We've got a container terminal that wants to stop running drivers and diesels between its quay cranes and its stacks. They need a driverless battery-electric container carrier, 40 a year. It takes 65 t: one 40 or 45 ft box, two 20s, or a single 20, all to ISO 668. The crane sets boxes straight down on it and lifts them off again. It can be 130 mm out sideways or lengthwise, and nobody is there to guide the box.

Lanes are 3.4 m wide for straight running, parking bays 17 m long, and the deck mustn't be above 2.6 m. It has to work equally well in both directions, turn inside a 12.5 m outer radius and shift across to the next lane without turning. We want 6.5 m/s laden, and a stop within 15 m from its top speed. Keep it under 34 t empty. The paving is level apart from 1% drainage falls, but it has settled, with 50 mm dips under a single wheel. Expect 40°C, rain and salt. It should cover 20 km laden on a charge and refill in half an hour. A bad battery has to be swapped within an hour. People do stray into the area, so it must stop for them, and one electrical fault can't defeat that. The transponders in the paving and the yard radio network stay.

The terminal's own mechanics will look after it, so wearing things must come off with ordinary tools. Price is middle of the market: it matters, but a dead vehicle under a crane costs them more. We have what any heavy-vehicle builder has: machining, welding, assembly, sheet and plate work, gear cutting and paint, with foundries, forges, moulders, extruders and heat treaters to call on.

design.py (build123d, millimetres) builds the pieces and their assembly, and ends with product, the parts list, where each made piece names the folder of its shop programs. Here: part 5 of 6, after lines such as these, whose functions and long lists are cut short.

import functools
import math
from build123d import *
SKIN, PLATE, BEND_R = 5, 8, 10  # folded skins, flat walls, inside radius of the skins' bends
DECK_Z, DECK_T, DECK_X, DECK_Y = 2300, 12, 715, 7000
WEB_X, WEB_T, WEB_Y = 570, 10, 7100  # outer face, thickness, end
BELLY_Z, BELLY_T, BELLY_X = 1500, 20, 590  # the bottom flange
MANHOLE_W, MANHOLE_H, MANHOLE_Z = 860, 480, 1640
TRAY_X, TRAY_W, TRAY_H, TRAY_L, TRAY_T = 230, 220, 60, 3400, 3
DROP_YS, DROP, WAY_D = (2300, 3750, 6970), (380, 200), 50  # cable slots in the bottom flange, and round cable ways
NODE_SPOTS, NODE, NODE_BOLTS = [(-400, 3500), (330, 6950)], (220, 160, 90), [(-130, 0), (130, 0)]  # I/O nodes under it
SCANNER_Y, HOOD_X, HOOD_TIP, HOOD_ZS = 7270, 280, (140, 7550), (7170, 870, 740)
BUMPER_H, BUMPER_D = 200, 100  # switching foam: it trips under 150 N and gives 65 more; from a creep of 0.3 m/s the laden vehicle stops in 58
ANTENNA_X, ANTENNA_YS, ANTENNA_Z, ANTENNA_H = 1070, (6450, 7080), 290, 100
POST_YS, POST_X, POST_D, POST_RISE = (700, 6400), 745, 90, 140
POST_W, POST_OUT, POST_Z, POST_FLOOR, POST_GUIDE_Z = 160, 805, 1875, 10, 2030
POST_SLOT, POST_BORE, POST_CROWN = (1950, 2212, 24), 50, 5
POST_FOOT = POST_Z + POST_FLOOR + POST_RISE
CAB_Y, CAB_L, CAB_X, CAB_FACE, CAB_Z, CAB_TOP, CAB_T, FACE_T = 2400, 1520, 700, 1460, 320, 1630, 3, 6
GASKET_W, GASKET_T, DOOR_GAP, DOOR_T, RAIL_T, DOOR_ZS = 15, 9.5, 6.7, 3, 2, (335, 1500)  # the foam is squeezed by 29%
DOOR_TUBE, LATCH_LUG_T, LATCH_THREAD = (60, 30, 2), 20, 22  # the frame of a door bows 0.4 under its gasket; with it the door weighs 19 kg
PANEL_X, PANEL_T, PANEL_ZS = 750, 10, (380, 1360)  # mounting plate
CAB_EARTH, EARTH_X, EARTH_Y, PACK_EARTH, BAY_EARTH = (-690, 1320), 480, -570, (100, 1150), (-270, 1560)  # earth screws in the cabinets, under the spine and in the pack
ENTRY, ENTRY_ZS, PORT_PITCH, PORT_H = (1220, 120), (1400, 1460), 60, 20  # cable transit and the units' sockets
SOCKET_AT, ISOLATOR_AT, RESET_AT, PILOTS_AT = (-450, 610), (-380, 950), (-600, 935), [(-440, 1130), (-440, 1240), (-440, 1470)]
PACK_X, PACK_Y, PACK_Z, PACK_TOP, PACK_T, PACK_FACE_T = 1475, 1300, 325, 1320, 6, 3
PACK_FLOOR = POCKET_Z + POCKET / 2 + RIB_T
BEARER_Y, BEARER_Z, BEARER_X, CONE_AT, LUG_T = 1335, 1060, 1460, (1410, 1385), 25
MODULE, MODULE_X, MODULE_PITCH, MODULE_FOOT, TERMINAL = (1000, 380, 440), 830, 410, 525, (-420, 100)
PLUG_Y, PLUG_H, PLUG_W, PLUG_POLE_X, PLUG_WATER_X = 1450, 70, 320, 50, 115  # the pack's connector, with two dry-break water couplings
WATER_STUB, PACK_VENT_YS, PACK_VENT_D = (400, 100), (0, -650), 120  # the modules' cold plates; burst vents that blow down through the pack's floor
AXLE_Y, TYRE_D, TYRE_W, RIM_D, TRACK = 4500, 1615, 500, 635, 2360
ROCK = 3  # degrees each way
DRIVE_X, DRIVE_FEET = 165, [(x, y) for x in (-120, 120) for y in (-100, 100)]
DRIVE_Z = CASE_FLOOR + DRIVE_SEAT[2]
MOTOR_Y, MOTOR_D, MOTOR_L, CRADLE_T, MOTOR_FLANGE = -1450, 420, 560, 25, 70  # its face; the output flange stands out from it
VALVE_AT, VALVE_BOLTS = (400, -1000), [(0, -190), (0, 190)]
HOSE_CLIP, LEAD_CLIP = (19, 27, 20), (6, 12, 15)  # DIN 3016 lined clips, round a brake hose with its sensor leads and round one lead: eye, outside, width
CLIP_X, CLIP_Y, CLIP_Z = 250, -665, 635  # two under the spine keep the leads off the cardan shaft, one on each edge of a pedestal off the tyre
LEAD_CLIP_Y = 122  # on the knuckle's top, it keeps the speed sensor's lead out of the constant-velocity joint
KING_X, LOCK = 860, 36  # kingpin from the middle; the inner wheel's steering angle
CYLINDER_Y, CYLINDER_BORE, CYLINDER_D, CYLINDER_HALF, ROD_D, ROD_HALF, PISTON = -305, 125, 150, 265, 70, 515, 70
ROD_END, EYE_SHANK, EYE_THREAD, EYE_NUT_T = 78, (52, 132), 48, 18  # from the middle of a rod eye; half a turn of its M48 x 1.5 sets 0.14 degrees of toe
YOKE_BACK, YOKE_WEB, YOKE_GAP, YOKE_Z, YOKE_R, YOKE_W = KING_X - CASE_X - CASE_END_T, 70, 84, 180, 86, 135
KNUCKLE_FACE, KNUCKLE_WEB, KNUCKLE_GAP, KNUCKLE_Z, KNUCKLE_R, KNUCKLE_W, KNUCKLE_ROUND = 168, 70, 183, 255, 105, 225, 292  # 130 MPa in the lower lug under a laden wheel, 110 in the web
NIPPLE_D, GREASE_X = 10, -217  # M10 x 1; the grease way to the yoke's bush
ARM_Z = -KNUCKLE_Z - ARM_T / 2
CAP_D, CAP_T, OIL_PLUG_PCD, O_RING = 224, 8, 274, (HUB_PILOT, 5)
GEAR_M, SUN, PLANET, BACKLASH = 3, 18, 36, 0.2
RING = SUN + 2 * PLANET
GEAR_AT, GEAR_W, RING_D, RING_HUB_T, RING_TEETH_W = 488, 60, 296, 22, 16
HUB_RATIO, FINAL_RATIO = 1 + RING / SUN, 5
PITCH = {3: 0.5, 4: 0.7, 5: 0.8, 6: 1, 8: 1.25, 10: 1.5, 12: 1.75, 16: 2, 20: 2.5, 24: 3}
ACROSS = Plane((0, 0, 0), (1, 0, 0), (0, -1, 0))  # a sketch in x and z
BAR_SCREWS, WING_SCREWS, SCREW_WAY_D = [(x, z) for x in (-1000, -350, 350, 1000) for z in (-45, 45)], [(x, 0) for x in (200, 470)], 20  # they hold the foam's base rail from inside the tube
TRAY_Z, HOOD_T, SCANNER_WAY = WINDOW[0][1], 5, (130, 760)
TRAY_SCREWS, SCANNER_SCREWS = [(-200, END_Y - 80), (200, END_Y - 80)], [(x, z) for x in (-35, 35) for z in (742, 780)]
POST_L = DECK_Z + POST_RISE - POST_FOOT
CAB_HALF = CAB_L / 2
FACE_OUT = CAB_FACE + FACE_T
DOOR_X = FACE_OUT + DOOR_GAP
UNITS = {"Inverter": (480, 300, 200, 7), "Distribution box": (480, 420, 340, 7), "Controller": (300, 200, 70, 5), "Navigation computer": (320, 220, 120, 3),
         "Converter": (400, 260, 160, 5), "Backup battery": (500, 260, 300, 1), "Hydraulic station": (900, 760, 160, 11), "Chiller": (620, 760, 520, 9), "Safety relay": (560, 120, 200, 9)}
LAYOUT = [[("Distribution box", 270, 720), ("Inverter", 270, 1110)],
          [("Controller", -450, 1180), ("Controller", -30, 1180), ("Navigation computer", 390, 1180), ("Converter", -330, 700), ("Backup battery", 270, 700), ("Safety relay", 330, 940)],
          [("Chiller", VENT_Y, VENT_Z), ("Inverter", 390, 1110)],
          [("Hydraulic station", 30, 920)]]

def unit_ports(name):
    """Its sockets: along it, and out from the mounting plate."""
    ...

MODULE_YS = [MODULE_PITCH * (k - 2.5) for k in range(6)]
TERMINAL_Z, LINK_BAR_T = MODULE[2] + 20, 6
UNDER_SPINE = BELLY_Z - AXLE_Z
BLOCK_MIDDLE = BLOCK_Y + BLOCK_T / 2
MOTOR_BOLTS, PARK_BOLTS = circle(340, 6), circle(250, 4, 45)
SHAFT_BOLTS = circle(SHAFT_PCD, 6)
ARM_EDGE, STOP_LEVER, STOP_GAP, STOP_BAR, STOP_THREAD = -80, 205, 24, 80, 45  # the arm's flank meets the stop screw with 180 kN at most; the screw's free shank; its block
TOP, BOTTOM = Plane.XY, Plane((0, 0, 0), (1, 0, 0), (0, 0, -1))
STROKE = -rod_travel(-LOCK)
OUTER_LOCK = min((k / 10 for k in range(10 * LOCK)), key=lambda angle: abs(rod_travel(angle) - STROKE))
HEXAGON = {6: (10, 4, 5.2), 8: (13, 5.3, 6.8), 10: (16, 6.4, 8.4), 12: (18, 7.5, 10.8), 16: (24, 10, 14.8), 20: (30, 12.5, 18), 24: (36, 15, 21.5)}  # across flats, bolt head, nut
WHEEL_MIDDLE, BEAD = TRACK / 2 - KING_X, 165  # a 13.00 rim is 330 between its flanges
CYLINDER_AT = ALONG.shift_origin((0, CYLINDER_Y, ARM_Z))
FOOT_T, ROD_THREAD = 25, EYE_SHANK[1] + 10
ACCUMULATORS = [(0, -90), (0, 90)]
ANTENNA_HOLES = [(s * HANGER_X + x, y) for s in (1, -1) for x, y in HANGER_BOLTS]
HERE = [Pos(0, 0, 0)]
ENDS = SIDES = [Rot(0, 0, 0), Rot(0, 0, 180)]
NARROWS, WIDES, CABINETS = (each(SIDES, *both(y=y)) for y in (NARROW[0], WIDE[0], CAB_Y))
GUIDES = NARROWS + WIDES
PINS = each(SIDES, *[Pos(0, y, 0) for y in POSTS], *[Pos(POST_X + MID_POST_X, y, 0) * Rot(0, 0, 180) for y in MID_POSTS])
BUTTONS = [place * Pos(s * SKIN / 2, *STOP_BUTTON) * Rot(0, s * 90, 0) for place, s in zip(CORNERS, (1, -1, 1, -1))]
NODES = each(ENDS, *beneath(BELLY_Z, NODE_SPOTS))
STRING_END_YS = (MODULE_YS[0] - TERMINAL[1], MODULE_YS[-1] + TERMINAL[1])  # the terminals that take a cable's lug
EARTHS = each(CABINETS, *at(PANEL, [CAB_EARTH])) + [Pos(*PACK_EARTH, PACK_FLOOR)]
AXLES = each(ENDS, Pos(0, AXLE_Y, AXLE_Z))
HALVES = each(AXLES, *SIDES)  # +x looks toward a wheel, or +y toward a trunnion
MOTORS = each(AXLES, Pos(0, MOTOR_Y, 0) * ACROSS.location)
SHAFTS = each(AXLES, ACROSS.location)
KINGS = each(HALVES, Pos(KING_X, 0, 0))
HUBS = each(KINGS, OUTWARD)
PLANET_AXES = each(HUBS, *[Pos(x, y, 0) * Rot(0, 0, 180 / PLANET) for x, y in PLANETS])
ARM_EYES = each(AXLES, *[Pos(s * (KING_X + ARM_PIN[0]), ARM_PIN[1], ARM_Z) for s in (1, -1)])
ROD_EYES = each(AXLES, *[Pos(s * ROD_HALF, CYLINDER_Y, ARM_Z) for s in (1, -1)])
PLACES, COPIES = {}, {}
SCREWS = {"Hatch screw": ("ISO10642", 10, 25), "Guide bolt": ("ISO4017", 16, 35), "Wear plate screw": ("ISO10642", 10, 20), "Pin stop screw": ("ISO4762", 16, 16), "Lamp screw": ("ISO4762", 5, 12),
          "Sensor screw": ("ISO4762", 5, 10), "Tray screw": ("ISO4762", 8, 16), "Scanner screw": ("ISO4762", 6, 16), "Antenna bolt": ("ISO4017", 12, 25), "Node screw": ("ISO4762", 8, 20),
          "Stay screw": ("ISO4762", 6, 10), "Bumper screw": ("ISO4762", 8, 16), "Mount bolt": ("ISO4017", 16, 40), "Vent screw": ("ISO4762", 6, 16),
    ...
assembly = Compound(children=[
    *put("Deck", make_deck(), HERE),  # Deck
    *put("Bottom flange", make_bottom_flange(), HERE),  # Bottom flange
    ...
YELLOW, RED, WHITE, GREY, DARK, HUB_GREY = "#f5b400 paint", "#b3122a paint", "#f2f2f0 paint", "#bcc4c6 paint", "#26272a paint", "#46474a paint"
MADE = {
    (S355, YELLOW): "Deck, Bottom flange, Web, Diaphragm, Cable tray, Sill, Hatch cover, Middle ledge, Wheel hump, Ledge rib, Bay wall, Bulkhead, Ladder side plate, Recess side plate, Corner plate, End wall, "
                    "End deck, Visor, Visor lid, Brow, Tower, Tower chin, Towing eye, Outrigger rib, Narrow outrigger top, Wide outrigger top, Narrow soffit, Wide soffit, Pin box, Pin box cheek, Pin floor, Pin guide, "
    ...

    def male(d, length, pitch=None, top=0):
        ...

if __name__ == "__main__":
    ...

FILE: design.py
    def female(d, spots, z0, z1, pitch=None):
        return tapped(d, TOP, spots, z0, z1, pitch)

    def tapped(d, plane, spots, z0, z1, pitch=None):
        return [{"male": False, "d": d, "pitch": pitch or PITCH[d], "from": list(plane.from_local_coords((u, v, z0))), "to": list(plane.from_local_coords((u, v, z1)))} for u, v in spots]

    def bought(what, kg, finish="black plastic", material="steel", threads=()):
        return {"bought": what, "grams": round(1000 * kg), "finish": finish, "material": material, **({"threads": list(threads)} if threads else {})}

    MOTOR = "liquid-cooled traction motor 600 V, 90 kW, 360 Nm, peak 160 kW and 650 Nm, 2600 rpm, with resolver and thermal protection by winding thermistors"
    FINAL_DRIVE = "bevel gearbox 5:1 with differential, 3300 Nm, spline hubs JIS D 2001 60 x 18 x 3"
    CYLINDER = "double-rod hydraulic steering cylinder 125/70 x 340, 250 bar, rod ends tapped M48 x 1.5"
    PIVOT = "maintenance-free spherical plain bearing GE 160 UK-2RS, 160 x 230 x 105"
    FOAM = "pressure-sensitive safety bumper 200 x 100, foam on an aluminium rail, four-wire monitored, 24 V, {} m"
    CV_JOINT = "constant-velocity universal joint with boot, 1700 Nm, 38 degrees, spline hubs JIS D 2001 60 x 18 x 3"
    WHEEL = "wheel with port tyre 18.00 R25 on rim 13.00-25"
    BUTTON = "outdoor mushroom stop button IP67 with guard, for a 22 mm hole, latching, two NC contacts, 24 V"
    PANEL_THREAD = [male(22, 13, 1.5)]
    pieces = {name: {"folder": name.lower().replace(" ", "_"), "material": material, "finish": finish} for (material, finish), names in MADE.items() for name in names.split(", ")}
    pieces["Yoke bush"]["folder"] = pieces["Spindle bush"]["folder"] = "shaft_bush"
    pieces["Corner wear plate"]["folder"] = "wide_wear_plate"
    pieces["Steering stop"]["threads"] = female(24, [(0, 0)], 0, -STOP_THREAD)
    pieces |= {name: {"bought": f"{standard} M{d}x{length}"} for name, (standard, d, length) in SCREWS.items()}
    pieces["Wheel stud"]["finish"] = "blackened steel"
    pieces |= {
        "Mount nut": {"bought": "ISO4032 M16"}, "Steering stop nut": {"bought": "ISO4032 M24"}, "Wheel nut": {"bought": "ISO4032 M20", "finish": "blackened steel"},
        "Drum seal": {"bought": "ORING {}x{}".format(*O_RING), "material": "rubber NBR"},
        "Lid spacer": bought("stainless spacer sleeve for M6, 6.2 x 14 x 7", 0.007, "steel", "stainless steel 304"),
        "Pack lid screw": bought("hex flange bolt M6 x 16, class 8.8, zinc plated, DIN 6921", 0.008, "zinc steel", threads=[male(6, 14, top=-2)]),
        "Arm dowel": bought("hardened dowel pin 25 m6 x 60, steel, ISO 8734", 0.23, "ground steel"),
        **dict.fromkeys(("Drive dowel", "Disc dowel"), bought("hardened dowel pin 16 m6 x 40, steel, ISO 8734", 0.063, "ground steel")),
        "Oil plug": bought("screw plug DIN908 M20x1.5, steel, hexagon socket 10", 0.045, "zinc steel", threads=[male(20, 14, 1.5)]),
        **dict.fromkeys(("Container switch nut", "Speed sensor nut"), bought("hex lock nut M18x1, 24 across flats, 4 high", 0.008, "brass", "brass", female(18, [(0, 0)], 0, 4, 1))),
        "Pivot outer ring": bought(PIVOT, 8, "ground steel", "bearing steel 100Cr6"), "Pivot inner ring": bought(PIVOT, 6, "ground steel", "bearing steel 100Cr6"),
        "Arm bearing": bought("maintenance-free spherical plain bearing GEEW 40, 40 x 62 x 40", 0.34, "ground steel", "bearing steel 100Cr6"),
        "Rod eye": bought("hydraulic rod end with spherical bearing, 40 bore, 40 wide, male M48 x 1.5", 2.4, "zinc steel",
                          threads=[{"male": True, "d": EYE_THREAD, "pitch": 1.5, "from": [-EYE_SHANK[0], 0, 0], "to": [-EYE_SHANK[1], 0, 0]}]),
        "Rod eye nut": bought("hex lock nut M48 x 1.5, 65 across flats, 18 high", 0.26, "zinc steel", threads=female(EYE_THREAD, [(0, 0)], 0, EYE_NUT_T, 1.5)),
        "Cardan shaft": bought("balanced cardan shaft 1290 long with two universal joints, 1300 Nm, slip end JIS D 2001 60 x 18 x 3, piloted flange", 19, DARK),
        "Sun seal": bought("rotary shaft seal 62 x 80 x 10, type A, NBR", 0.035, "black rubber", "rubber NBR"),
        "Short door gasket": bought("self-adhesive soft closed-cell EPDM foam strip 15 x 9.5, 4.1 m", 0.07, "black rubber", "foam"),
        "Door gasket": bought("self-adhesive soft closed-cell EPDM foam strip 15 x 9.5, 5.2 m", 0.09, "black rubber", "foam"),
        "Lid gasket": bought("self-adhesive closed-cell EPDM foam strip 40 x 9.5, 10.8 m", 0.6, "black rubber", "foam"),
        "Hose clip": bought("lined P-clip DIN 3016-1, 19 x 20, for M8", 0.025, "zinc steel"), "Lead clip": bought("lined P-clip DIN 3016-1, 6 x 15, for M6", 0.01, "zinc steel"),
        "Slot trim": bought("rubber edge trim for 20 mm plate, EPDM, 1 m", 0.25, "black rubber", "rubber EPDM"),
        **{f"{wall} grommet": bought(f"rubber grommet for a 50 mm hole, 50 x 35, {t} mm panel, EPDM", 0.02, "black rubber", "rubber EPDM") for wall, t in (("Web", WEB_T), ("End wall", PLATE), ("Bulkhead", SKIN))},
        "Circlip": {**bought("shaft circlip DIN 471 40 x 1.75", 0.006, "blackened steel", "spring steel"), "flexible": True},
        "Ring clip": {**bought("internal snap ring (circlip) of flat wire, 278 x 266 x 2.5", 0.095, "blackened steel", "spring steel"), "flexible": True},
        "Door latch": bought("key-locked captive T-handle door screw M10 x 20 with sealing washer", 0.2, threads=[male(10, 20)]),
        **dict.fromkeys(("Grease nipple", "Yoke nipple"), bought("cone-head grease nipple M10 x 1", 0.006, "zinc steel", threads=[male(NIPPLE_D, 5.5, 1)])),
        "Safety bumper": bought(FOAM.format(2.4), 9, "#f5b400 plastic", "foam", tapped(8, ACROSS, BAR_SCREWS, BUMPER_D, BUMPER_D - 14)),
        "Safety bumper wing": bought(FOAM.format(0.54), 2, "#f5b400 plastic", "foam", tapped(8, ACROSS, WING_SCREWS, BUMPER_D, BUMPER_D - 14)),
        "Rubber spring": bought("steel-laminated rubber bearing pad 180 x 280 x 120 on a fixing plate, 40 kN/mm", 19, "black rubber", "rubber"),
        "Kingpin bush": bought("steel-backed wrapped bush with acetal lining and grease pockets, 100 x 105 x 50", 0.29, "steel"),
        "Hub bearing cup": bought("taper roller bearing 33030, 150 x 225 x 59", 1.7, "ground steel", "bearing steel 100Cr6"),
        "Hub bearing cone": bought("taper roller bearing 33030, 150 x 225 x 59", 6.4, "ground steel", "bearing steel 100Cr6"),
        "Needle bearing": bought("needle roller bearing RNA 6910, 58 x 72 x 40", 0.32, "ground steel", "bearing steel 100Cr6"),
        "Kingpin wiper": bought("wiper seal 100 x 115 x 7, NBR lip in a steel case", 0.05, "black rubber", "rubber NBR"),
        "Hub seal": bought("cassette shaft seal 170 x 230 x 15, NBR", 0.5, "black rubber", "rubber NBR"),
        "Rim": bought(WHEEL, 190, "#18191b paint"), "Tyre": bought(WHEEL, 410, "black rubber", "rubber"),
        # Two on each disc give 2 x 2 x 0.4 x 120 kN x 0.2 m = 38 kNm. Laden, that is 190 kN and 2 m/s2: the vehicle stops in 10.6 m from 6.5 m/s, and stands on a slope of 20%.
        "Caliper": bought("floating spring-applied, oil-released service and emergency brake caliper, 120 kN, off at 160 bar", 38, RED),
        "Joint ball": bought(CV_JOINT, 10, "steel"), "Joint bell": bought(CV_JOINT, 9, "steel"),
        "Final drive case": bought(FINAL_DRIVE, 150, "#3d5a80 paint", threads=female(16, DRIVE_FEET, DRIVE_Z, DRIVE_Z + 32)),
        "Final drive input": bought(FINAL_DRIVE, 4, "steel"), "Final drive output": bought(FINAL_DRIVE, 6, "steel"),
        "Motor stator": bought(MOTOR, 240, "#3d5a80 paint", "aluminium", female(16, MOTOR_BOLTS, 0, 32) + female(10, PARK_BOLTS, MOTOR_L, MOTOR_L - 25)),
        "Motor rotor": bought(MOTOR, 120, "steel", threads=female(12, SHAFT_BOLTS, -MOTOR_FLANGE, 22 - MOTOR_FLANGE)),
        "Parking brake": bought("spring-applied, oil-released multi-disc parking brake, 650 Nm", 32, DARK),  # a second holding brake, applied at standstill only
        "Cylinder barrel": bought(CYLINDER, 45, DARK),
        "Cylinder rod": bought(CYLINDER, 30, "chrome", threads=[t for s in (-1, 1) for t in tapped(EYE_THREAD, CYLINDER_AT, [(0, 0)], s * (ROD_HALF - ROD_END), s * (ROD_HALF - ROD_THREAD), 1.5)]),
        "Valve block": bought("valve block with proportional steering and brake valves, two monitored stop valves and pressure sensors, 24 V 3 A", 16, "aluminium", "aluminium", female(30, ACCUMULATORS, 110, 80, 1.5)),
        "Accumulator": bought("diaphragm accumulator 3.5 l, 250 bar", 13, RED, threads=[male(30, 25, 1.5)]),
        "Angle sensor": bought("contactless Hall angle sensor M18, two channels, 24 V", 0.12, threads=[male(18, 40, 1)]),
        "Sensor magnet": bought("magnet screw M10 x 1 for a Hall angle sensor", 0.025, "zinc steel", threads=[male(NIPPLE_D, 10, 1)]),
        "Wheel speed sensor": bought("inductive speed sensor M18 x 1, 24 V", 0.08, "brass", "brass", [male(18, 95, 1)]),
        "Container switch": bought("diffuse photoelectric switch M18 x 1, range 300 mm, IP69K, 24 V", 0.07, "black plastic", "stainless steel 304", [male(18, 60, 1)]),
        "Scanner": bought("outdoor laser scanner, 40 m over 170 degrees, fields switched by speed, 24 V 20 W", 2.2, "black plastic", "aluminium", tapped(6, ACROSS.offset(-HOOD_ZS[0] - HOOD_T), SCANNER_SCREWS, 0, -14)),
        "Antenna": bought("RFID transponder antenna, potted, 24 V 20 W", 65, "#3a3c40 plastic", "plastic", female(12, ANTENNA_HOLES, ANTENNA_Z + ANTENNA_H, ANTENNA_Z + ANTENNA_H - 25)),
        "Strip lamp": bought("LED strip lamp 280 mm, 24 V 4 W", 0.12, "#fff0dc plastic", "PC"),
        "Range sensor": bought("ultrasonic range sensor, 24 V 2 W", 0.4, "#4a3a2c plastic", "PA6"),
        "Radio": bought("outdoor WLAN and LTE radio with puck aerial, on its bracket, IP67, 24 V 6 W", 0.5, "#4a3a2c plastic", "PA6"),
        "Stop button": bought(BUTTON, 0.08, "#e8e4d8 plastic", "PA6", PANEL_THREAD), "Stop button head": bought(BUTTON, 0.014, "red plastic", "PA6"),
        "Isolator": bought("lockable rotary isolator switch 22 mm, 24 V 16 A", 0.15, "black plastic", "PA6", PANEL_THREAD),
        "Pilot lamp": bought("signal lamp 22 mm, LED, 24 V", 0.02, "black plastic", "PA6", PANEL_THREAD),
        "Reset button": bought("key-operated reset button 22 mm, 24 V", 0.05, "black plastic", "PA6", PANEL_THREAD),
        "Pendant socket": bought("panel socket 22 mm for the hand pendant, 24 V", 0.06, "black plastic", "PA6", PANEL_THREAD),
        "Fixing ring": bought("panel nut M22 x 1.5", 0.004, "grey plastic", "PA6", female(22, [(0, 0)], 0, 6, 1.5)),
        "Cable transit": bought("rubber multi-cable transit, 40 ways with strain relief and blanking plugs, EPDM", 3, "black rubber", "rubber EPDM"),
        **dict.fromkeys(("Grommet", "Chin grommet"), bought("rubber grommet for a 25 mm hole, 25 x 10, 5 mm panel, EPDM", 0.006, "black rubber", "rubber EPDM")),
        "IO node": bought("CAN input and output node with Ethernet switch, IP67, 24 V 10 A", 2.2, "aluminium", "aluminium"),
        "Inverter": bought("liquid-cooled traction inverter 750 V, 350 A peak, with safe torque off", 36, "aluminium", "aluminium"),
        "Distribution box": bought("distribution box 750 V 750 A with fuses, contactors and insulation monitor", 55, GREY),
        "Controller": bought("mobile safety controller, CAN, IP6K9K, 24 V 15 W", 3, "aluminium", "aluminium"),
        "Safety relay": bought("two-channel safety relay set in a case, PL e, force-guided, cross-short and feedback monitoring, manual reset, instant and delayed outputs, 24 V 10 W", 4, "#f0d020 plastic", "PC"),
        "Navigation computer": bought("navigation computer with gyro, 24 V 60 W", 7, DARK, "aluminium"),
        "Converter": bought("DC converter 750 V to 24 V 125 A with fused outputs", 18, "aluminium", "aluminium"),
        "Backup battery": bought("sealed lead gel backup battery 24 V 100 Ah in a case with fuse", 70, "black plastic", "PP"),
        "Hydraulic station": bought("hydraulic station 250 bar 60 l/min: 600 V 30 kW load-sensing pump with drive and safe torque off, 24 V emergency pump, hand pump, relief valves, 8 kW oil-to-water cooler, 160 l tank", 390, "#3d5a80 paint"),
        "Chiller": bought("water chiller 25 kW with radiator, fan, outlet duct and three pumps, 600 V 9 kW", 160, GREY, "aluminium"),
        "Charging socket": bought("DC charging socket 750 V 750 A with earth and pilot contacts and cap", 6, "#d8322c plastic", "PA6"),
        "Battery module": bought("liquid-cooled lithium titanate battery module 101 V 145 Ah with protection and thermistors", 290, "#3d5a80 paint", "aluminium",
                                 female(10, [(TERMINAL[0], s * TERMINAL[1]) for s in (-1, 1)], TERMINAL_Z, TERMINAL_Z - 22)),
        "Disconnect unit": bought("battery disconnect unit 750 V 750 A with fuses, contactors, precharge and cell monitor", 48, "#e06a10 paint"),
        "Pack vent": bought("battery burst vent with breather membrane and gasket, 120 mm, opens at 20 mbar", 0.35, "aluminium", "aluminium"),
        "Pack plug": bought("floating battery plug 750 V 750 A with pilot and leading earth contacts and two dry-break water couplings", 9, "#e06a10 plastic", "PA6"),
        "Pack socket": bought("floating battery socket 750 V 750 A with pilot and leading earth contacts and two dry-break water couplings", 7, "#e06a10 plastic", "PA6"),
    }

    # ------------------------------------------------------------ copies by name
    def copies(names, k=0, n=1):
        """Of each piece, the k-th of n equal shares of its copies."""
        return [f"{name}-{i + 1}" for name in names.split(", ") for i in range(k * len(PLACES[name]) // n, (k + 1) * len(PLACES[name]) // n)]

    def place(copy):
        name, _, number = copy.rpartition("-")
        return PLACES[name][int(number) - 1]

    def point(location, *xyz):
        return [round(v, 3) for v in (location * Pos(*xyz or (0, 0, 0))).position]

    def way(location, xyz):
        return [round(v, 5) + 0 for v in ((location * Pos(*xyz)).position - location.position).normalized()]

    @functools.cache
    def extent(copy):
        name, _, number = copy.rpartition("-")
        return COPIES[name][int(number) - 1].bounding_box(optimal=False)

    def joined(how, names, others):
        """Each copy of the first pieces to the copies of the others that it lies against."""
        meet = lambda a, b: all(p <= s + 0.7 and r <= q + 0.7 for p, q, r, s in zip(a.min, a.max, b.min, b.max))
        return [[a, b, how] for a in copies(names) for b in copies(others) if meet(extent(a), extent(b))]

    X, Y, Z, DOWNWARD = (1, 0, 0), (0, 1, 0), (0, 0, 1), (0, 0, -1)

    def fit(names, toward=Z, travel=150, k=0, n=1):
        """Steps that bring pieces in from a way in their own coordinates; copies that come from the same way go together."""
        steps = []
        for name in names.split(", "):
            ways = {}
            for copy in copies(name, k, n) if name in PLACES else [name]:
                ways.setdefault(tuple(way(place(copy), toward)), []).append(copy)
            steps += [{"put": together, "from": list(w), "travel": travel} for w, together in ways.items()]
        return steps

    def one(names, location, toward, travel, k=0, n=1):
        """One step for a bought unit's parts."""
        return [{"put": copies(names, k, n), "from": way(location, toward), "travel": travel}]

    def led(together, location, *path):
        """One step whose way, from its place outward, has several moves."""
        return [{"put": together, "path": [[round(v * Vector(move).length, 3) for v in way(location, move)] for move in path]}]

    def group(name, steps, location, *path):
        return [{"group": name, "steps": steps}, *led(["@" + name], location, *path)]

    def all_of(function, n):
        return [step for k in range(n) for step in function(k)]

    # ------------------------------------------------------------ joins: MAG fillet welds, TIG on the aluminium hood and doors
    LUGS = "Locating lug, Slotted lug, Pack lug"
    WELDS = [("Web", "Bottom flange"), ("Diaphragm", "Web, Bottom flange"), ("Sill", "Web"), ("Deck", "Web"), ("Bay wall, Bay gusset, Bulkhead, End wall, Pedestal, Pedestal tie", "Bottom flange"),
             ("Bay gusset", "Bay wall"), ("End brace", "End wall, Bulkhead, End deck"), ("Pin cap", "Deck"), ("Narrow soffit, Wide soffit", "Web"), ("Narrow guide base, Wide guide base", "Narrow guide back, Wide guide back"),
             ("Middle ledge, Wheel hump, End deck, Outrigger rib, Pin box cheek", "Web"), ("Ledge rib", "Middle ledge, End deck"), ("Middle ledge", "Bay wall"), ("Ladder side plate, Recess side plate", "Wheel hump, End deck, Bulkhead"),
             ("Recess pan, Recess wall", "Recess side plate"), ("Corner plate, Brow, Tower, Tower chin", "End deck"), ("Visor lid, Towing eye, Scanner shelf, Antenna hanger", "End wall"),
             ("Visor", "Visor lid, Corner plate"), ("Tower, End stop shell, End stop ramp, Narrow outrigger top, Wide outrigger top", "Deck"),
             ("Narrow outrigger top, Wide outrigger top, Narrow soffit, Wide soffit", "Outrigger rib"), ("Guide cheek", "Narrow guide base, Wide guide base, Narrow guide back, Wide guide back"),
             ("Guide rib", "Wide guide base, Wide guide back"), ("Corner seat", "Wide outrigger top"), ("Antenna arm", "Antenna hanger"),
             ("Pin box cheek, Pin floor, Pin guide, Pin cap", "Pin box"), ("Bumper wing, Bumper arm", "Bumper bar"), ("Bumper cap", "Bumper wing"), ("Bumper foot", "Bumper arm"), ("Scanner hood", "Scanner tray"),
             ("Cabinet end, Vented floor, Charging face, Cabinet face, Power plate, Control plate, Cooling plate, Hydraulic plate", "Cabinet shell, Vented shell"), ("Short drip rail, Drip rail, Latch lug", "Charging face, Cabinet face"),
             ("Latch lug", "Cabinet end, Vented floor"), ("Short door rail, Door rail, Door stiffener", "Short door, Door"), ("Door stiffener", "Short door rail, Door rail"),
             ("Pack bearer", "Bay wall"), ("Bearer cap, Centring cone", "Pack bearer"), ("Pack tube, Plug wall, Pack wall, Pack end", "Pack floor"),
             (f"Pack end, Pack rail, {LUGS}, Lug gusset", "Plug wall, Pack wall"), ("Lug gusset", LUGS), ("Pack tube, Pack rail, Face pad", "Pack end"), ("Lid beam", "Pack lid"),
             ("Pedestal foot, Pedestal gusset, Pedestal tie", "Pedestal"), ("Pedestal gusset", "Pedestal foot"), ("Spring seat", "Pedestal tie"),
             ("Cradle face", "Cradle top"), ("Cradle gusset", "Cradle face, Cradle top"),
             ("Axle floor, Axle roof, Axle end, Axle rib, Cylinder chock, Trunnion", "Axle side"), ("Yoke, Axle roof", "Axle end"), ("Axle end, Yoke, Drive seat, Steering stop", "Axle floor")]
    PRESSED = [("Pivot outer ring", "Trunnion block"), ("Yoke bush, Kingpin bush, Kingpin wiper", "Yoke"), ("Spindle bush, Sun seal", "Spindle"), ("Arm dowel", "Knuckle"), ("Arm bearing", "Steering arm"),
               ("Hub bearing cup, Hub seal, Disc dowel", "Hub"), ("Drive dowel", "Drive seat"), ("Planet pin, Thrust pad", "Planet drum")]
    joins = [j for a, b in WELDS for j in joined("weld", a, b)] + [j for a, b in PRESSED for j in joined("press", a, b)]
    joins += [[tray, wall, "weld"] for tray in copies("Cable tray") for wall in copies("Diaphragm") if abs(place(wall).position.Y - place(tray).position.Y) < TRAY_L / 2]
    joins += [[a, b, "press"] for a, b in zip(copies("Needle bearing"), copies("Planet"))]
    joins += [[a, b, "snap"] for a, b in zip(copies("Circlip"), copies("Link pin"))] + joined("snap", "Ring clip", "Ring gear")
    joins += joined("glue", "Short door gasket, Door gasket", "Charging face, Cabinet face") + joined("glue", "Lid gasket", "Plug wall, Pack wall, Pack rail") + joined("rests", LUGS, "Pack bearer")

    # ------------------------------------------------------------ bodies and joints
    END_NAMES, WHEEL_NAMES = ("rear", "front"), ("rear left", "rear right", "front right", "front left")
    AXLE_RATED, AXLE_PEAK = (torque * FINAL_RATIO * HUB_RATIO for torque in (360, 650))  # N m, shared by an axle's two wheels
    WHEEL_SPEED = 2600 * 6 / (FINAL_RATIO * HUB_RATIO)  # degrees a second: 7.3 m/s, which the drive controller caps at 6.5
    ROD_FORCE = 25 * math.pi / 4 * (CYLINDER_BORE**2 - ROD_D**2)  # N at 250 bar
    bodies, joints, couples, loops, drives, stops, springs, bends = {"frame": ["Deck-1"]}, [], [], [], [], [], [], []

    def joint(name, kind, on, members, where, axis, **more):
        bodies[name] = members
        joints.append({"name": name, "type": kind, "on": on, "moves": name, "at": point(where), "axis": list(axis), **more})

    for a, end in enumerate(END_NAMES):
        axle, steering, motor = f"{end} axle", f"{end} steering", f"{end} motor"
        joint(axle, "hinge", "frame", copies("Axle side, Axle floor, Drive seat, Drive dowel, Axle roof, Axle end, Axle rib, Cylinder chock, Trunnion, Pivot inner ring, Yoke, Yoke bush, Yoke nipple, Final drive case, Drive bolt, "
              "Axle cover, Cover screw, Thrust disc, Kingpin bush, Kingpin wiper, Sensor bracket, Bracket screw, Angle sensor, Steering stop, Steering stop screw, Steering stop nut, Cylinder barrel, Cylinder bolt", a, 2), AXLES[a], Y, range=[-ROCK, ROCK], holds_by="load")
        bends += [[spring, f"Axle roof-{a + 1}"] for spring in copies("Rubber spring", a, 2)]
        joint(steering, "slide", axle, copies("Cylinder rod, Rod eye, Rod eye nut", a, 2), AXLES[a] * Pos(0, CYLINDER_Y, ARM_Z), way(AXLES[a], X), range=[-round(STROKE, 2), round(STROKE, 2)])
        drives.append({"joint": steering, "by": copies("Cylinder barrel, Cylinder rod", a, 2), "rated": round(ROD_FORCE), "peak": round(ROD_FORCE), "speed": 55})
        joint(motor, "hinge", "frame", copies("Motor rotor, Cardan shaft, Shaft bolt, Final drive input", a, 2), MOTORS[a], Y)
        couples.append({"follows": motor, "drive": f"{WHEEL_NAMES[2 * a]} half shaft", "ratio": FINAL_RATIO, "between": [f"Final drive input-{a + 1}", f"Final drive output-{2 * a + 1}"], "unit": True})

    for w, name in enumerate(WHEEL_NAMES):
        a, hub = w // 2, HUBS[w]
        axle, knuckle, wheel, sun, shaft, link = f"{END_NAMES[a]} axle", *(f"{name} {part}" for part in ("knuckle", "wheel", "sun", "half shaft", "link"))
        greased = [c for c in copies("Grease nipple, Sensor magnet") if (place(c).position - KINGS[w].position).length < TYRE_W]
        joint(knuckle, "hinge", axle, copies("Knuckle, Kingpin, Kingpin shim, Kingpin screw, Steering arm, Arm bearing, Arm bolt, Arm dowel, Spindle, Spindle bush, Sun seal, Spindle screw, "
              "Wheel speed sensor, Speed sensor nut, Lead clip, Lead clip screw, Hub bearing cone, Caliper, Caliper bolt, Ring hub, Ring gear, Ring clip, Retaining shim, Retaining plate, Retaining screw", w, 4) + greased, KINGS[w], Z,
              range=[-OUTER_LOCK - 0.1, LOCK + 0.1] if w % 2 else [-LOCK - 0.1, OUTER_LOCK + 0.1])
        joint(link, "hinge", f"{END_NAMES[a]} steering", copies("Track link, Link pin, Circlip", w, 4), ROD_EYES[w], Z)
        loops.append({"between": [link, knuckle], "at": point(ARM_EYES[w]), "axis": list(Z)})
        stops.append({"joint": f"{END_NAMES[a]} steering", "at": round(STROKE, 2) * (1 if w % 2 else -1), "between": copies("Steering arm, Steering stop screw", w, 4)})
        joint(wheel, "hinge", knuckle, copies("Hub, Hub bearing cup, Hub seal, Wheel stud, Brake disc, Disc dowel, Disc screw, Planet drum, Drum seal, Drum screw, Oil plug, Hub cap, Cap screw, Thrust pad, Planet washer, Planet pin, "
              "Rim, Tyre, Wheel nut", w, 4), hub * Pos(0, 0, WHEEL_MIDDLE), X)
        for p in range(3 * w, 3 * w + 3):
            planet = f"{name} planet {p % 3 + 1}"
            joint(planet, "hinge", wheel, copies("Planet, Needle bearing", p, 12), PLANET_AXES[p] * Pos(0, 0, GEAR_AT + GEAR_W / 2), X)
            couples.append({"follows": planet, "drive": wheel, "ratio": -RING / PLANET, "between": [f"Planet-{p + 1}", f"Ring gear-{w + 1}"], "planet": True})
        joint(sun, "hinge", knuckle, copies("Sun shaft, Joint bell", w, 4), hub * Pos(0, 0, KNUCKLE_FACE), X)
        joint(shaft, "hinge", axle, copies("Half shaft, Shaft shim, Joint ball, Final drive output", w, 4), hub * Pos(0, 0, -YOKE_BACK), X)
        if w % 2:
            couples.append({"follows": shaft, "drive": f"{WHEEL_NAMES[w - 1]} half shaft", "ratio": 1, "between": copies("Final drive output", a, 2)[::-1], "unit": True})
            couples.append({"follows": sun, "drive": shaft, "ratio": 1, "between": copies("Joint bell, Joint ball", w, 4), "unit": True})
            couples.append({"follows": wheel, "drive": sun, "ratio": 1 / HUB_RATIO, "between": [f"Planet-{3 * w + 1}", f"Sun shaft-{w + 1}"], "planet": True})
        else:
            couples.append({"follows": sun, "drive": wheel, "ratio": HUB_RATIO, "between": [f"Sun shaft-{w + 1}", f"Planet-{3 * w + 1}"], "planet": True})
            couples.append({"follows": shaft, "drive": sun, "ratio": 1, "between": copies("Joint ball, Joint bell", w, 4), "unit": True})
            drives.append({"joint": wheel, "by": copies("Motor stator, Motor rotor", a, 2), "rated": AXLE_RATED, "peak": AXLE_PEAK, "speed": WHEEL_SPEED, "brake": True})

    for k, box in enumerate(PINS):
        pin = f"stop pin {k + 1}"
        joint(pin, "slide", "frame", copies("Stop pin, Pin stop screw", k, len(PINS)), box * Pos(POST_X, 0, DECK_Z), DOWNWARD, range=[0, POST_RISE])
        springs.append({"copy": f"Pin spring-{k + 1}", "from": ["frame", point(box, POST_X, 0, POST_Z + POST_FLOOR)], "to": [pin, point(box, POST_X, 0, POST_FOOT + POST_L - POST_CROWN)]})
        stops += [{"joint": pin, "at": 0, "between": copies("Pin stop screw, Pin box", k, len(PINS))}, {"joint": pin, "at": POST_RISE, "between": copies("Stop pin, Pin floor", k, len(PINS))}]

    # ------------------------------------------------------------ order of assembly
    BACK, AHEAD = (-1, 0, 0), (0, -1, 0)
    frame_steps = [
        {"put": ["Bottom flange-1"]}, *fit("Web, Diaphragm", Z, 900), *fit("Cable tray", Y, DECK_Y), *fit("Sill"), *fit("Bay wall, Bulkhead, Pedestal, Pedestal tie, Pedestal foot, Spring seat", DOWNWARD, 400),
        *fit("Pedestal gusset, Bay gusset, End brace", Y), *fit("Pack bearer", AHEAD), *fit("Centring cone"), *fit("Bearer cap", DOWNWARD, 800), *fit("Ledge rib", X), *fit("Middle ledge, Wheel hump", X, 1000), *fit("End wall", Y),
        *fit("Scanner shelf, Antenna hanger, Antenna arm", DOWNWARD, 700), *fit("Towing eye, Visor lid, Brow", Y, 500), *fit("End deck", Z, 700), *fit("Ladder side plate, Recess side plate", DOWNWARD, 1600),
        *fit("Recess pan, Recess wall", BACK, 100), *fit("Visor", Y, 500), *fit("Corner plate", Z, 1200), *fit("Tower", Z, 700), *fit("Tower chin", Y), *fit("Pin box cheek, Pin box", X, 300), *fit("Pin floor, Pin guide, Pin cap", Z, 500), *fit("Deck"), *fit("End stop shell, End stop ramp", Z, 400),
        *fit("Outrigger rib, Narrow soffit, Wide soffit", X, 1000), *fit("Narrow outrigger top, Wide outrigger top, Corner seat"),
        *fit("Slot trim, Web grommet, End wall grommet, Bulkhead grommet, Chin grommet", DOWNWARD, 40), *fit("Frame earth screw", Z, 40)]

    def axle_steps(a):
        def wheel_end(side):
            w, hub = 2 * a + side, HUBS[2 * a + side]
            out = lambda names, travel=150: fit(names, Z, travel, w, 4)
            (inner, outer), clips = copies("Hub bearing cone", w, 4), copies("Ring clip", w, 4)
            greased = [c for c in copies("Grease nipple, Sensor magnet") if c in bodies[f"{WHEEL_NAMES[w]} knuckle"]]
            return [
                *fit("Yoke bush", DOWNWARD, 400, w, 4), *out("Yoke nipple", 40), *out("Half shaft", 1000),
                *group(f"joint {w}", [{"put": copies("Joint ball, Joint bell", w, 4)}, *fit("Shaft shim", DOWNWARD, 100, w, 4)], hub, (0, 0, 400)), *out("Sun shaft"), *out("Thrust disc, Kingpin bush, Kingpin wiper"),
                *fit("Knuckle", X, 700, w, 4), *out("Kingpin shim, Kingpin", 200), *out("Kingpin screw"), *fit(", ".join(greased)), *fit("Arm dowel", DOWNWARD, 100, w, 4),
                *group(f"arm {w}", [{"put": copies("Steering arm", w, 4)}, *out("Arm bearing")], KINGS[w], (0, 0, -150)), *out("Arm bolt"),
                *group(f"spindle {w}", [{"put": copies("Spindle", w, 4)}, *fit("Spindle bush, Sun seal", DOWNWARD, 150, w, 4)], hub, (0, 0, 500)), *out("Spindle screw, Wheel speed sensor"), *out("Speed sensor nut, Lead clip, Lead clip screw", 30),
                *group(f"hub {w}", [{"put": copies("Hub", w, 4)}, *out("Wheel stud, Hub bearing cup"), *fit(inner), *fit("Hub seal, Disc dowel, Brake disc", DOWNWARD, 150, w, 4), *out("Disc screw")], hub, (0, 0, 400)),
                *group(f"ring {w}", [{"put": copies("Ring gear", w, 4)}, *fit(clips[1], DOWNWARD, 40), *fit("Ring hub", DOWNWARD, 100, w, 4), *fit(f"{clips[0]}, {outer}", DOWNWARD, 100)], hub, (0, 0, 200)),
                *out("Retaining shim, Retaining plate, Retaining screw, Caliper"), *out("Caliper bolt", 60),
                *out("Drum seal", 200), *group(f"drum {w}", [{"put": copies("Planet drum", w, 4)}, *fit("Thrust pad, Planet washer, Planet, Needle bearing, Planet pin", DOWNWARD, 250, w, 4),
                                                            *out("Hub cap, Cap screw, Oil plug")], hub, (0, 0, 250)), *out("Drum screw", 200)]

        own = lambda names, toward=Z, travel=150: fit(names, toward, travel, a, 2)
        blocks = all_of(lambda s: group(f"block {2 * a + s}", [{"put": copies("Trunnion block", 2 * a + s, 4)}, *one("Pivot outer ring, Pivot inner ring", HALVES[2 * a + s], AHEAD, 150, 2 * a + s, 4)],
                                         HALVES[2 * a + s], (0, 150, 0)), 2)
        cylinder = [{"put": copies("Cylinder barrel, Cylinder rod", a, 2)}, *own("Rod eye nut"), *own("Rod eye", X)]
        steps = [{"put": copies("Axle floor", a, 2)}, *own("Drive seat"), *own("Axle side", Y), *own("Trunnion"), *own("Cylinder chock", AHEAD), *own("Axle rib", Z, 350), *own("Axle roof"), *own("Axle end, Yoke", X), *own("Steering stop", AHEAD),
                 *own("Drive dowel", Z, 500), *one("Final drive case, Final drive input, Final drive output", AXLES[a], Z, 500, a, 2), *own("Drive bolt, Axle cover, Cover screw, Steering stop nut, Steering stop screw"), *all_of(wheel_end, 2),
                 *own("Sensor bracket, Bracket screw, Angle sensor"), *group(f"cylinder {a}", cylinder, AXLES[a], (0, -200, 0)), *own("Cylinder bolt"), *own("Track link", AHEAD), *own("Link pin"),
                 *own("Circlip", BACK, 60), *blocks]
        motor = [{"put": copies("Cradle top", a, 2)}, *own("Cradle face, Cradle gusset", DOWNWARD), *one("Motor stator, Motor rotor", MOTORS[a], Z, 400, a, 2), *own("Motor bolt, Parking brake, Brake screw")]
        return [*own("Rubber spring", DOWNWARD), *own("Spring bolt"), *group(f"{END_NAMES[a]} axle set", steps, AXLES[a], (0, 0, -1200)),
                *all_of(lambda s: led(copies("Trunnion bolt", 2 * a + s, 4), HALVES[2 * a + s], (0, 0, -100), (0, 300, 0), (0, 0, -1000)), 2),
                *led(copies("Cardan shaft", a, 2), AXLES[a], (0, -300, 0), (0, 0, -700)), *group(f"{END_NAMES[a]} motor set", motor, AXLES[a], (0, -10, 0), (0, 0, -1200)), *own("Cradle bolt"),
                *all_of(lambda k: led([copies("Shaft bolt", a, 2)[k]], SHAFTS[a], (0, 0, -80), (math.copysign(150, SHAFT_BOLTS[k][0]), 0, 0), (0, -900, 0)), 6),
                *own("Valve block, Valve bolt, Accumulator")]

    def cabinet_steps(k):
        own = lambda names, toward=X, travel=900: [s for name in names.split(", ") for c in copies(name) if within(c) for s in fit(c, toward, travel)]
        within = lambda c: extent(c).center().X * way(CABINETS[k], X)[0] > CAB_X and abs(extent(c).center().Y - CABINETS[k].position.Y) < CAB_HALF
        box = [{"put": [copies("Cabinet shell, Vented shell")[k]]}, *own("Cabinet end, Vented floor, Power plate, Control plate, Cooling plate, Hydraulic plate, Charging face, Cabinet face, Short drip rail, Drip rail"),
               *fit("Latch lug", Z, 100, k, 4), *fit("Cable transit", DOWNWARD, 100, k, 4), *led([f"Earth screw-{k + 1}"], CABINETS[k], (300, 0, 0), (0, 900, 0), (600, 0, 0)),
               *own(", ".join(UNITS) + ", Unit screw, Charging socket, Socket screw, Isolator, Reset button, Pilot lamp", Z),
               *own("Short door gasket, Door gasket", X, 100), *(led(copies("Fixing ring")[4:-1], CABINETS[k], (-60, 0, 0), (0, 800, -100), (300, 0, 0)) if k == 0 else [])]
        bolts = all_of(lambda s: led(copies("Cabinet bolt", 2 * k + s, 8), CABINETS[k], (0, 300 + (1 - 2 * s) * CAB_HALF, 0), (0, 0, -170), (900, 0, 0)), 2)
        leaf = [{"put": [c for c in copies("Short door, Door") if within(c)]}, *own("Short door rail, Door rail, Door stiffener", BACK, 80)]
        door = group(f"door {k}", leaf, CABINETS[k], (2, 0, -22), (100, 0, 0))
        door[-1]["turn"] = {"at": point(CABINETS[k], DOOR_X - DOOR_TUBE[0], 0, DOOR_ZS[1] - 20), "axis": way(CABINETS[k], AHEAD), "angle": 4}  # its foot swings off the sill
        return [*group(f"cabinet {k}", box, CABINETS[k], (900, 0, 0)), *fit("Cabinet shim", X, 800, k, 4), *bolts, *door, *fit("Door latch", Z, 100, k, 4)]

    def guide_steps(k):
        kind, i = ("Narrow", k) if k < 4 else ("Wide", k - 4)
        body = [{"put": [f"{kind} guide base-{i + 1}"]}, *fit("Guide cheek", Z, 400, k, 8), *(fit("Guide rib", Z, 400, i, 4) if kind == "Wide" else []), *fit(f"{kind} guide back-{i + 1}", BACK)]
        return group(f"guide {k}", body, GUIDES[k], (0, 0, 200))

    def stop_screw_steps(k):
        """Inside the spine, a screw comes down through a neighbouring hatch and along through the manholes."""
        own, inside_spine = copies("Pin stop screw", k, len(PINS)), abs(PINS[k].position.X) > 1
        return led(own, PINS[k], (100, 0, 0), (0, 0, -250), (0, 850, 0), (0, 0, 900)) if inside_spine else fit(own[0], Z, 60)

    def end_steps(e):
        own = lambda names, toward=Z, travel=150: fit(names, toward, travel, e, 2)
        bumper = [{"put": copies("Bumper bar", e, 2)}, *own("Bumper wing, Bumper cap", X), *own("Bumper arm, Bumper foot", DOWNWARD)]
        scanner = [{"put": copies("Scanner tray", e, 2)}, *own("Scanner hood"), *own("Grommet", DOWNWARD, 40), *own("Scanner", BACK, 400), *own("Scanner screw")]
        nuts = all_of(lambda k: led(copies("Mount nut", e, 2)[k:k + 1], ENDS[e], (0, -60, 0), (0, 0, -420)), 8)
        screwed = [step for copy in copies("Bumper screw") if place(copy).position.Y * way(ENDS[e], Y)[1] > 0 for step in fit(copy, Z, 70)]
        return [*group(f"bumper {e}", bumper, ENDS[e], (0, 500, 0)), *own("Mount bolt", Z, 60), *nuts, *own("Safety bumper, Safety bumper wing", Y), *screwed,
                *group(f"scanner {e}", scanner, ENDS[e], (0, 500, 0)), *led(copies("Tray screw", e, 2), ENDS[e], (0, 0, 40), (0, -100, 0), (0, 0, -600)),
                *own("Hood stay", (0, 1, 1), 60), *own("Antenna", DOWNWARD), *led(copies("Antenna bolt", e, 2), ENDS[e], (0, 0, 40), (0, -600, 0), (0, 0, -500)),
                *own("Stay screw, Strip lamp, Lamp screw, Range sensor, Radio, Sensor screw", Z, 60)]

    pack_steps = [{"put": ["Pack floor-1"]}, *fit("Pack tube", DOWNWARD), *fit("Plug wall, Pack wall", Y), *fit("Pack end", X), *fit(", ".join(copies("Face pad")), Z, 40), *fit("Pack rail"), *fit(f"{LUGS}, Lug gusset", Y),
                  *fit("Pack vent, Vent screw"), *fit("Battery module", Z, 900), *fit("Module bolt, Module link, Terminal screw, End terminal screw, Earth screw-5"), *fit("Disconnect unit", Z, 900), *fit("Disconnect bolt"), *fit("Pack face", X),
                  *fit("Pack face bolt, Lid gasket, Lid spacer"), *group("lid", [{"put": ["Pack lid-1"]}, *fit("Lid beam", DOWNWARD)], HERE[0], (0, 0, 150)), *fit("Pack lid screw"), *fit("Pack plug", Y),
                  *fit("Connector bolt", Z, 100, 0, 2)]
    node_steps = [step for name in ("IO node", "Node screw") for k in range(4) for step in led(copies(name, k, 4), ENDS[k // 2], (0, 0, -150), (-NODE_SPOTS[k % 2][0], 0, 0), (0, 0, -1400))]
    order = [
        *frame_steps, *node_steps, *fit("Hose clip, Hose clip screw", Z, 60), *all_of(axle_steps, 2), *all_of(lambda w: one("Rim, Tyre", HUBS[w], Z, 700, w, 4), 4), *fit("Wheel nut"), *all_of(end_steps, 2),
        *all_of(lambda k: one("Stop button, Stop button head", BUTTONS[k], Z, 80, k, 4), 4), *fit("Pendant socket", Z, 80), *fit(", ".join(copies("Fixing ring")[:4] + copies("Fixing ring")[-1:]), Z, 60), *all_of(cabinet_steps, 4),
        *fit("Container switch"), *fit("Container switch nut", Z, 55), *all_of(guide_steps, 8), *fit("Guide bolt", Z, 250), *fit("Narrow wear plate, Wide wear plate, Corner wear plate", (-1, 0, 1)), *fit("Wear plate screw", Z, 50),
        *fit("Pin spring, Stop pin", Z, 600), *all_of(stop_screw_steps, len(PINS)), *fit("Hatch cover, Hatch screw", Z, 60), *fit("Pack socket"), *fit("Connector bolt", Z, 100, 1, 2), *group("pack", pack_steps, HERE[0], (0, 0, 90), (3100, 0, 0))]

    # ------------------------------------------------------------ cables and hoses
    # 607 V, 530 A for 30 s: two strings of modules (120 mm2) > disconnect unit > pack plug and socket (300 mm2) > distribution box, which also takes the charging socket's 750 A (300 mm2, with earth and pilot).
    #   It feeds each inverter (265 A peak), the pump's drive (55 A), the chiller (15 A) and the converter (5 A).
    #   The isolator breaks the contactors' coil circuit. The modules report to the disconnect unit on a daisy chain, and that to the rear axle's node through the plug's pilot contacts.
    #   Each cabinet and the pack has an earth lead to a screw of its own on the frame; a motor's earth is its cable's screen.
    # 24 V, 125 A: converter and backup battery. It feeds the controllers, the navigation computer, the safety relay, the emergency pump and the four I/O nodes (10 A each).
    # Data: safety controller > axle nodes, distribution box, chiller; drive controller > inverters, hydraulic station; navigation computer > end nodes. Links join the three.
    # Each motor: its inverter, by one screened three-core cable (350 A peak) and one cable for resolver and thermistors.
    # Water, in three loops from the chiller, which drives its own fan: front inverter > motor; rear inverter > motor > oil cooler; pack connector > the twelve modules in a row.
    # 250 bar, 60 l/min: hydraulic station > each axle's valve block > steering cylinder, four calipers and the parking brake; springs apply all brakes when the oil is let off.
    # Axle nodes: valve block, kingpin angle sensor, two wheel speed sensors, two container switches.
    # End nodes: scanner, antenna, range sensor, two radios, six lamps, two stop buttons, three bumper sections, pendant.
    # Stop circuit: each end's buttons, bumper sections and scanner make a two-channel loop to the safety relay, which only the reset button pulls in again.
    #   Cables of its own take its contacts to the stop valves of both valve blocks and the safe torque off of both inverters, and to the pump's, which drops last.
    POWER, SIGNAL, OIL, WATER, EARTH = "#e06a10 rubber", "#55585c rubber", "black rubber", "#2050a0 rubber", "#6aa02c rubber"
    cables = []

    def via(location, *points, body="frame"):
        return [(body, (location * Pos(*p)).position) for p in points]

    def lay(d, finish, *legs):
        """A cable along straight runs, with its corners bent round."""
        route = [p for leg in legs for p in leg]
        through = [(*route[0], route[1][1] - route[0][1])]
        for (_, a), (body, b), (_, c) in zip(route, route[1:], route[2:]):
            reach = min(5 * d * math.tan(math.radians((b - a).get_angle(c - b)) / 2) + d, (b - through[-1][1]).length - 1, (c - b).length * (0.95 if c == route[-1][1] else 0.5))
            through += [(body, b + (a - b).normalized() * reach, b - a), (body, b + (c - b).normalized() * reach, c - b)]
        through.append((*route[-1], route[-1][1] - route[-2][1]))
        cables.append({"d": d, "finish": finish, "through": [[body, [round(v, 1) for v in p], [round(v, 4) for v in heading.normalized()]] for body, p, heading in through]})

    def port(cabinet, k, socket):
        name, y, z = LAYOUT[cabinet][k]
        along, out = unit_ports(name)[socket]
        return PANEL_X + PANEL_T + out, y + along, z + UNITS[name][1] / 2 + PORT_H

    def leave(cabinet, k, socket):
        """From a unit's socket out through the transit; the units in front take its upper row."""
        x, y, z = port(cabinet, k, socket)
        row = ENTRY_ZS[not 1200 < z < 1320]
        return via(CABINETS[cabinet], (x, y, z), (x, y, row), (CAB_X - 200, y, row))

    def reach(*socket):
        return leave(*socket)[::-1]

    def way_of(lane):
        """Its layer in the tray, and its number in the layer."""
        layer, k = divmod(abs(lane) - 1, 6 if lane > 0 else 10)
        return layer, k + 1

    def rise(y, lane, z):
        """Up through a slot of the bottom flange; lanes from 1 up lead to the power tray, from -1 down to the signal tray."""
        layer, k = way_of(lane)
        x, along = math.copysign(45 - 30 * layer, lane), 30 * (k - 5.5) if lane < 0 else 50 * (k - 3.5)
        return via(HERE[0], (x, y + along, z), (x, y + along, MANHOLE_Z + 200))

    def trunk(y0, y1, lane, d, z0=ENTRY_ZS[0] - 50, z1=ENTRY_ZS[0] - 50):
        """Up through the slot at y0, along a tray, and down through the slot at y1."""
        (layer, k), s = way_of(lane), math.copysign(1, y1 - y0)
        x, z = math.copysign(TRAY_X - TRAY_W / 2 + k * (32 if lane > 0 else 20), lane), MANHOLE_Z + TRAY_T + d / 2 + 1 + 34 * layer
        run = [(x, y0 + s * 380, MANHOLE_Z + 200), (x, y0 + s * 650, z), (x, y1 - s * 650, z), (x, y1 - s * 380, MANHOLE_Z + 200)]
        return rise(y0, lane, z0) + via(HERE[0], *run) + rise(y1, lane, z1)[::-1]

    def node(k, socket):
        """Down from a socket of an I/O node."""
        u, v = 36 * (socket % 5 - 2), 32 * (socket // 5 - 1.5)
        return via(NODES[k], (u, v, NODE[2]), (u, v, NODE[2] + 70 + 6 * socket))

    HOSE_SEAT, SPEED_SEAT, ANGLE_SEAT = (0, 10.5), (-3, 19), (3, 19)  # where each lead lies in a clip: toward the screw, and off the plate
    OVER_KNUCKLE = [(x, y, KNUCKLE_Z + LEAD_CLIP[1] / 2) for x, y in ((-50, LEAD_CLIP_Y), (50, LEAD_CLIP_Y), (45, 210))]  # through the lead clip

    def over_shaft(axle, side, seat):
        """Across to a side, through the two clips under the spine."""
        return via(axle, *[(side * x, CLIP_Y + seat[0], UNDER_SPINE - seat[1]) for x in (55 - VALVE_AT[0], VALVE_AT[0])])

    def past_pedestal(axle, side, seat):
        """Through the clip on the pedestal's edge."""
        return via(axle, *[(side * (WEB_X + seat[1]), y - BLOCK_MIDDLE, CLIP_Z + seat[0]) for y in (-60, 60)])

    def inside(cabinet, a, b, lift):
        """Between two sockets of one cabinet."""
        (x0, y0, z0), (x1, y1, z1), front = a, b, PANEL_X + 380
        return via(CABINETS[cabinet], a, (x0, y0, z0 + lift), (front, y0, z0 + lift), (front, y1, z1 + lift), (x1, y1, z1 + lift), b)

    BAY, BY_AXLE, BY_END = DROP_YS
    STUB_Z, UNIT_TOP, PLUG_Z, SOCKET_BACK = PACK_FLOOR + TERMINAL_Z, PACK_FLOOR + 380, BEARER_Z + PLUG_H + 50, (PLUG_Y + 65, BEARER_Z + 40)
    charging = lambda u, v, x: via(CABINETS[0], (FACE_OUT - 90, SOCKET_AT[0] + u, SOCKET_AT[1] + v), (x, SOCKET_AT[0] + u, SOCKET_AT[1] + v), (x, 30, SOCKET_AT[1] + v))
    for s in (1, -1):
        x = s * (MODULE_X + TERMINAL[0])
        for y, at_unit in zip(STRING_END_YS, (400, 700)):
            lay(24, POWER, via(HERE[0], (x, y, STUB_Z + HEXAGON[10][1]), (x, y, STUB_Z + 150), (s * 100, at_unit, STUB_Z + 150), (s * 100, at_unit, UNIT_TOP)))
        x = s * PLUG_POLE_X
        lay(32, POWER, via(HERE[0], (x, 930, UNIT_TOP), (x, 930, PLUG_Z), (x, PACK_Y, PLUG_Z)))
        lay(32, POWER, via(HERE[0], (x, *SOCKET_BACK), (x, 1850, SOCKET_BACK[1]), (300, CAB_Y + port(0, 0, s < 0)[1], ENTRY_ZS[1] - 60)), reach(0, 0, s < 0))
        lay(32, POWER, charging(0, s * 30, 900))
        x, y = s * (MODULE_X + WATER_STUB[0]), MODULE_YS[-1] + WATER_STUB[1]
        for a, b in zip(MODULE_YS, MODULE_YS[1:]):
            lay(16, WATER, via(HERE[0], (x, a + WATER_STUB[1], STUB_Z), (x, a + WATER_STUB[1], STUB_Z + 90), (x, b - WATER_STUB[1], STUB_Z + 90), (x, b - WATER_STUB[1], STUB_Z)))
        lay(16, WATER, via(HERE[0], (x, y, STUB_Z), (x, y, PLUG_Z), (s * PLUG_WATER_X, y + 75, PLUG_Z), (s * PLUG_WATER_X, PACK_Y, PLUG_Z)))
        lay(16, WATER, via(HERE[0], (s * PLUG_WATER_X, *SOCKET_BACK), (s * PLUG_WATER_X, 1750, SOCKET_BACK[1])), trunk(BAY, -BAY, 7 + (s < 0), 16, z0=1200), reach(2, 0, 6 + (s < 0)))
        top, x = PACK_FLOOR + MODULE[2], s * (MODULE_X - 280)
        for a, b in zip(MODULE_YS, MODULE_YS[1:]):
            lay(6, SIGNAL, via(HERE[0], (x, a + 120, top), (x, a + 120, top + 50), (x, b - 120, top + 50), (x, b - 120, top)))
        lay(6, SIGNAL, via(HERE[0], (x, MODULE_YS[-1], top), (x, MODULE_YS[-1], top + 90), (s * 110, 850, top + 90), (s * 110, 850, UNIT_TOP)))
    x, y = MODULE_X + WATER_STUB[0], MODULE_YS[0] - WATER_STUB[1]
    lay(16, WATER, via(HERE[0], (x, y, STUB_Z), (x, y, STUB_Z + 100), (700, y - 100, STUB_Z + 100), (-700, y - 100, STUB_Z + 100), (-x, y, STUB_Z + 100), (-x, y, STUB_Z)))
    lay(14, EARTH, charging(40, 0, 980))
    lay(8, SIGNAL, charging(-40, 0, 830))
    lay(8, SIGNAL, via(HERE[0], (0, 880, UNIT_TOP), (0, 880, BEARER_Z + PLUG_H + 80), (0, PACK_Y, BEARER_Z + PLUG_H + 80)))
    lay(8, SIGNAL, via(HERE[0], (0, PLUG_Y + 65, BEARER_Z + 55), (0, 1700, BEARER_Z + 55), (-430, 2000, 1230), (-430, 3200, 1230)), node(0, 9)[::-1])
    lay(14, EARTH, via(EARTHS[4], (0, 0, HEXAGON[8][1]), (0, 0, 200)), via(HERE[0], (0, PACK_EARTH[1], 950), (0, PACK_EARTH[1], BEARER_Z + PLUG_H + 22), (0, PACK_Y, BEARER_Z + PLUG_H + 22)))
    lay(14, EARTH, via(HERE[0], (-PLUG_W / 2, PLUG_Y + 35, BEARER_Z + 45), (BAY_EARTH[0], PLUG_Y + 35, BEARER_Z + 45), (*BAY_EARTH, 1300), (*BAY_EARTH, BELLY_Z - HEXAGON[8][1])))
    for cabinet in CABINETS:
        x, row = PANEL_X + PANEL_T + HEXAGON[8][1], ENTRY_ZS[1]
        lay(10, EARTH, via(cabinet, (x, *CAB_EARTH), (x + 60, *CAB_EARTH), (x + 60, EARTH_Y, row), (EARTH_X + 170, EARTH_Y, row), (EARTH_X + 100, EARTH_Y, row - 60), (EARTH_X, EARTH_Y, row - 60),
                           (EARTH_X, EARTH_Y, BELLY_Z - HEXAGON[8][1])))
    lay(32, POWER, leave(0, 0, 2), trunk(BAY, -BAY, 2, 32), reach(2, 1, 5))
    lay(32, POWER, via(CABINETS[0], (860, 30, 860), (860, -220, 860), (860, -220, 1110), (860, 30, 1110)))  # to the rear inverter
    lay(16, POWER, leave(0, 0, 3), trunk(BAY, -BAY, 3, 16), reach(2, 0, 0))
    lay(12, POWER, leave(0, 0, 4), trunk(BAY, -BAY, 4, 12), reach(1, 3, 0))
    lay(22, POWER, leave(0, 0, 5), reach(3, 0, 0))
    lay(10, SIGNAL, leave(1, 0, 0), trunk(-BAY, BAY, -1, 10), reach(0, 0, 6))
    lay(10, SIGNAL, leave(1, 0, 3), reach(2, 0, 1))
    lay(10, SIGNAL, leave(1, 1, 1), reach(2, 1, 3))
    lay(10, SIGNAL, leave(1, 1, 2), trunk(-BAY, BAY, -2, 10), reach(0, 1, 3))
    lay(10, SIGNAL, leave(1, 1, 3), trunk(-BAY, BAY, -3, 10), reach(3, 0, 1))
    for (x0, y0, z0), (x1, y1, z1) in ((port(1, 0, 4), port(1, 1, 0)), (port(1, 1, 4), port(1, 2, 0))):  # the links
        lay(8, SIGNAL, via(CABINETS[1], (x0, y0, z0), (x0, y0, z1 + 50), (x1, y1, z1 + 50), (x1, y1, z1)))
    lay(14, SIGNAL, leave(1, 3, 1), trunk(-BAY, BAY, -4, 14), reach(3, 0, 2))  # emergency pump
    lay(14, SIGNAL, inside(1, port(1, 3, 4), port(1, 4, 0), 60))
    for k, (y, z) in enumerate([(-340, 1080), (-30, 1080), (390, 1070)]):  # 24 V to the controllers and the navigation computer
        lay(8, SIGNAL, via(CABINETS[1], (780 + 12 * k, -500 + 40 * k, 830), (780 + 12 * k, -500 + 40 * k, 1040 - 12 * k), (780 + 12 * k, y - 40, 1040 - 12 * k), (780 + 12 * k, y - 40, z)))
    RELAY = (1, 5)
    x, y, z = port(*RELAY, 0)
    lay(8, SIGNAL, via(CABINETS[1], (800, -190, 830), (800, -190, 940), (800, 50, 940)))  # 24 V to the safety relay
    lay(8, SIGNAL, via(CABINETS[1], (x, y, z), (x, y, z + 30), (810, -330, z + 30), (810, -330, 1080)))  # its state, to the safety controller
    lay(8, SIGNAL, leave(*RELAY, 1), trunk(-BAY, BAY, -11, 8), reach(0, 1, 6))
    lay(8, SIGNAL, leave(*RELAY, 2), reach(2, 1, 6))
    lay(8, SIGNAL, leave(*RELAY, 3), trunk(-BAY, BAY, -12, 8), reach(3, 0, 9))
    lay(7, SIGNAL, leave(*RELAY, 4), trunk(-BAY, BAY, -13, 7), via(CABINETS[0], (CAB_X - 200, -510, ENTRY_ZS[1]), (1150, -510, ENTRY_ZS[1]), (1150, *RESET_AT), (FACE_OUT - 47, *RESET_AT)))
    for k, (y, z) in enumerate([ISOLATOR_AT, *PILOTS_AT]):
        lay(7, SIGNAL, via(CABINETS[0], (FACE_OUT - 47, y, z), (1060 - 20 * k, y, z), (1060 - 20 * k, y, 760), (1060 - 20 * k, 30, 760)))
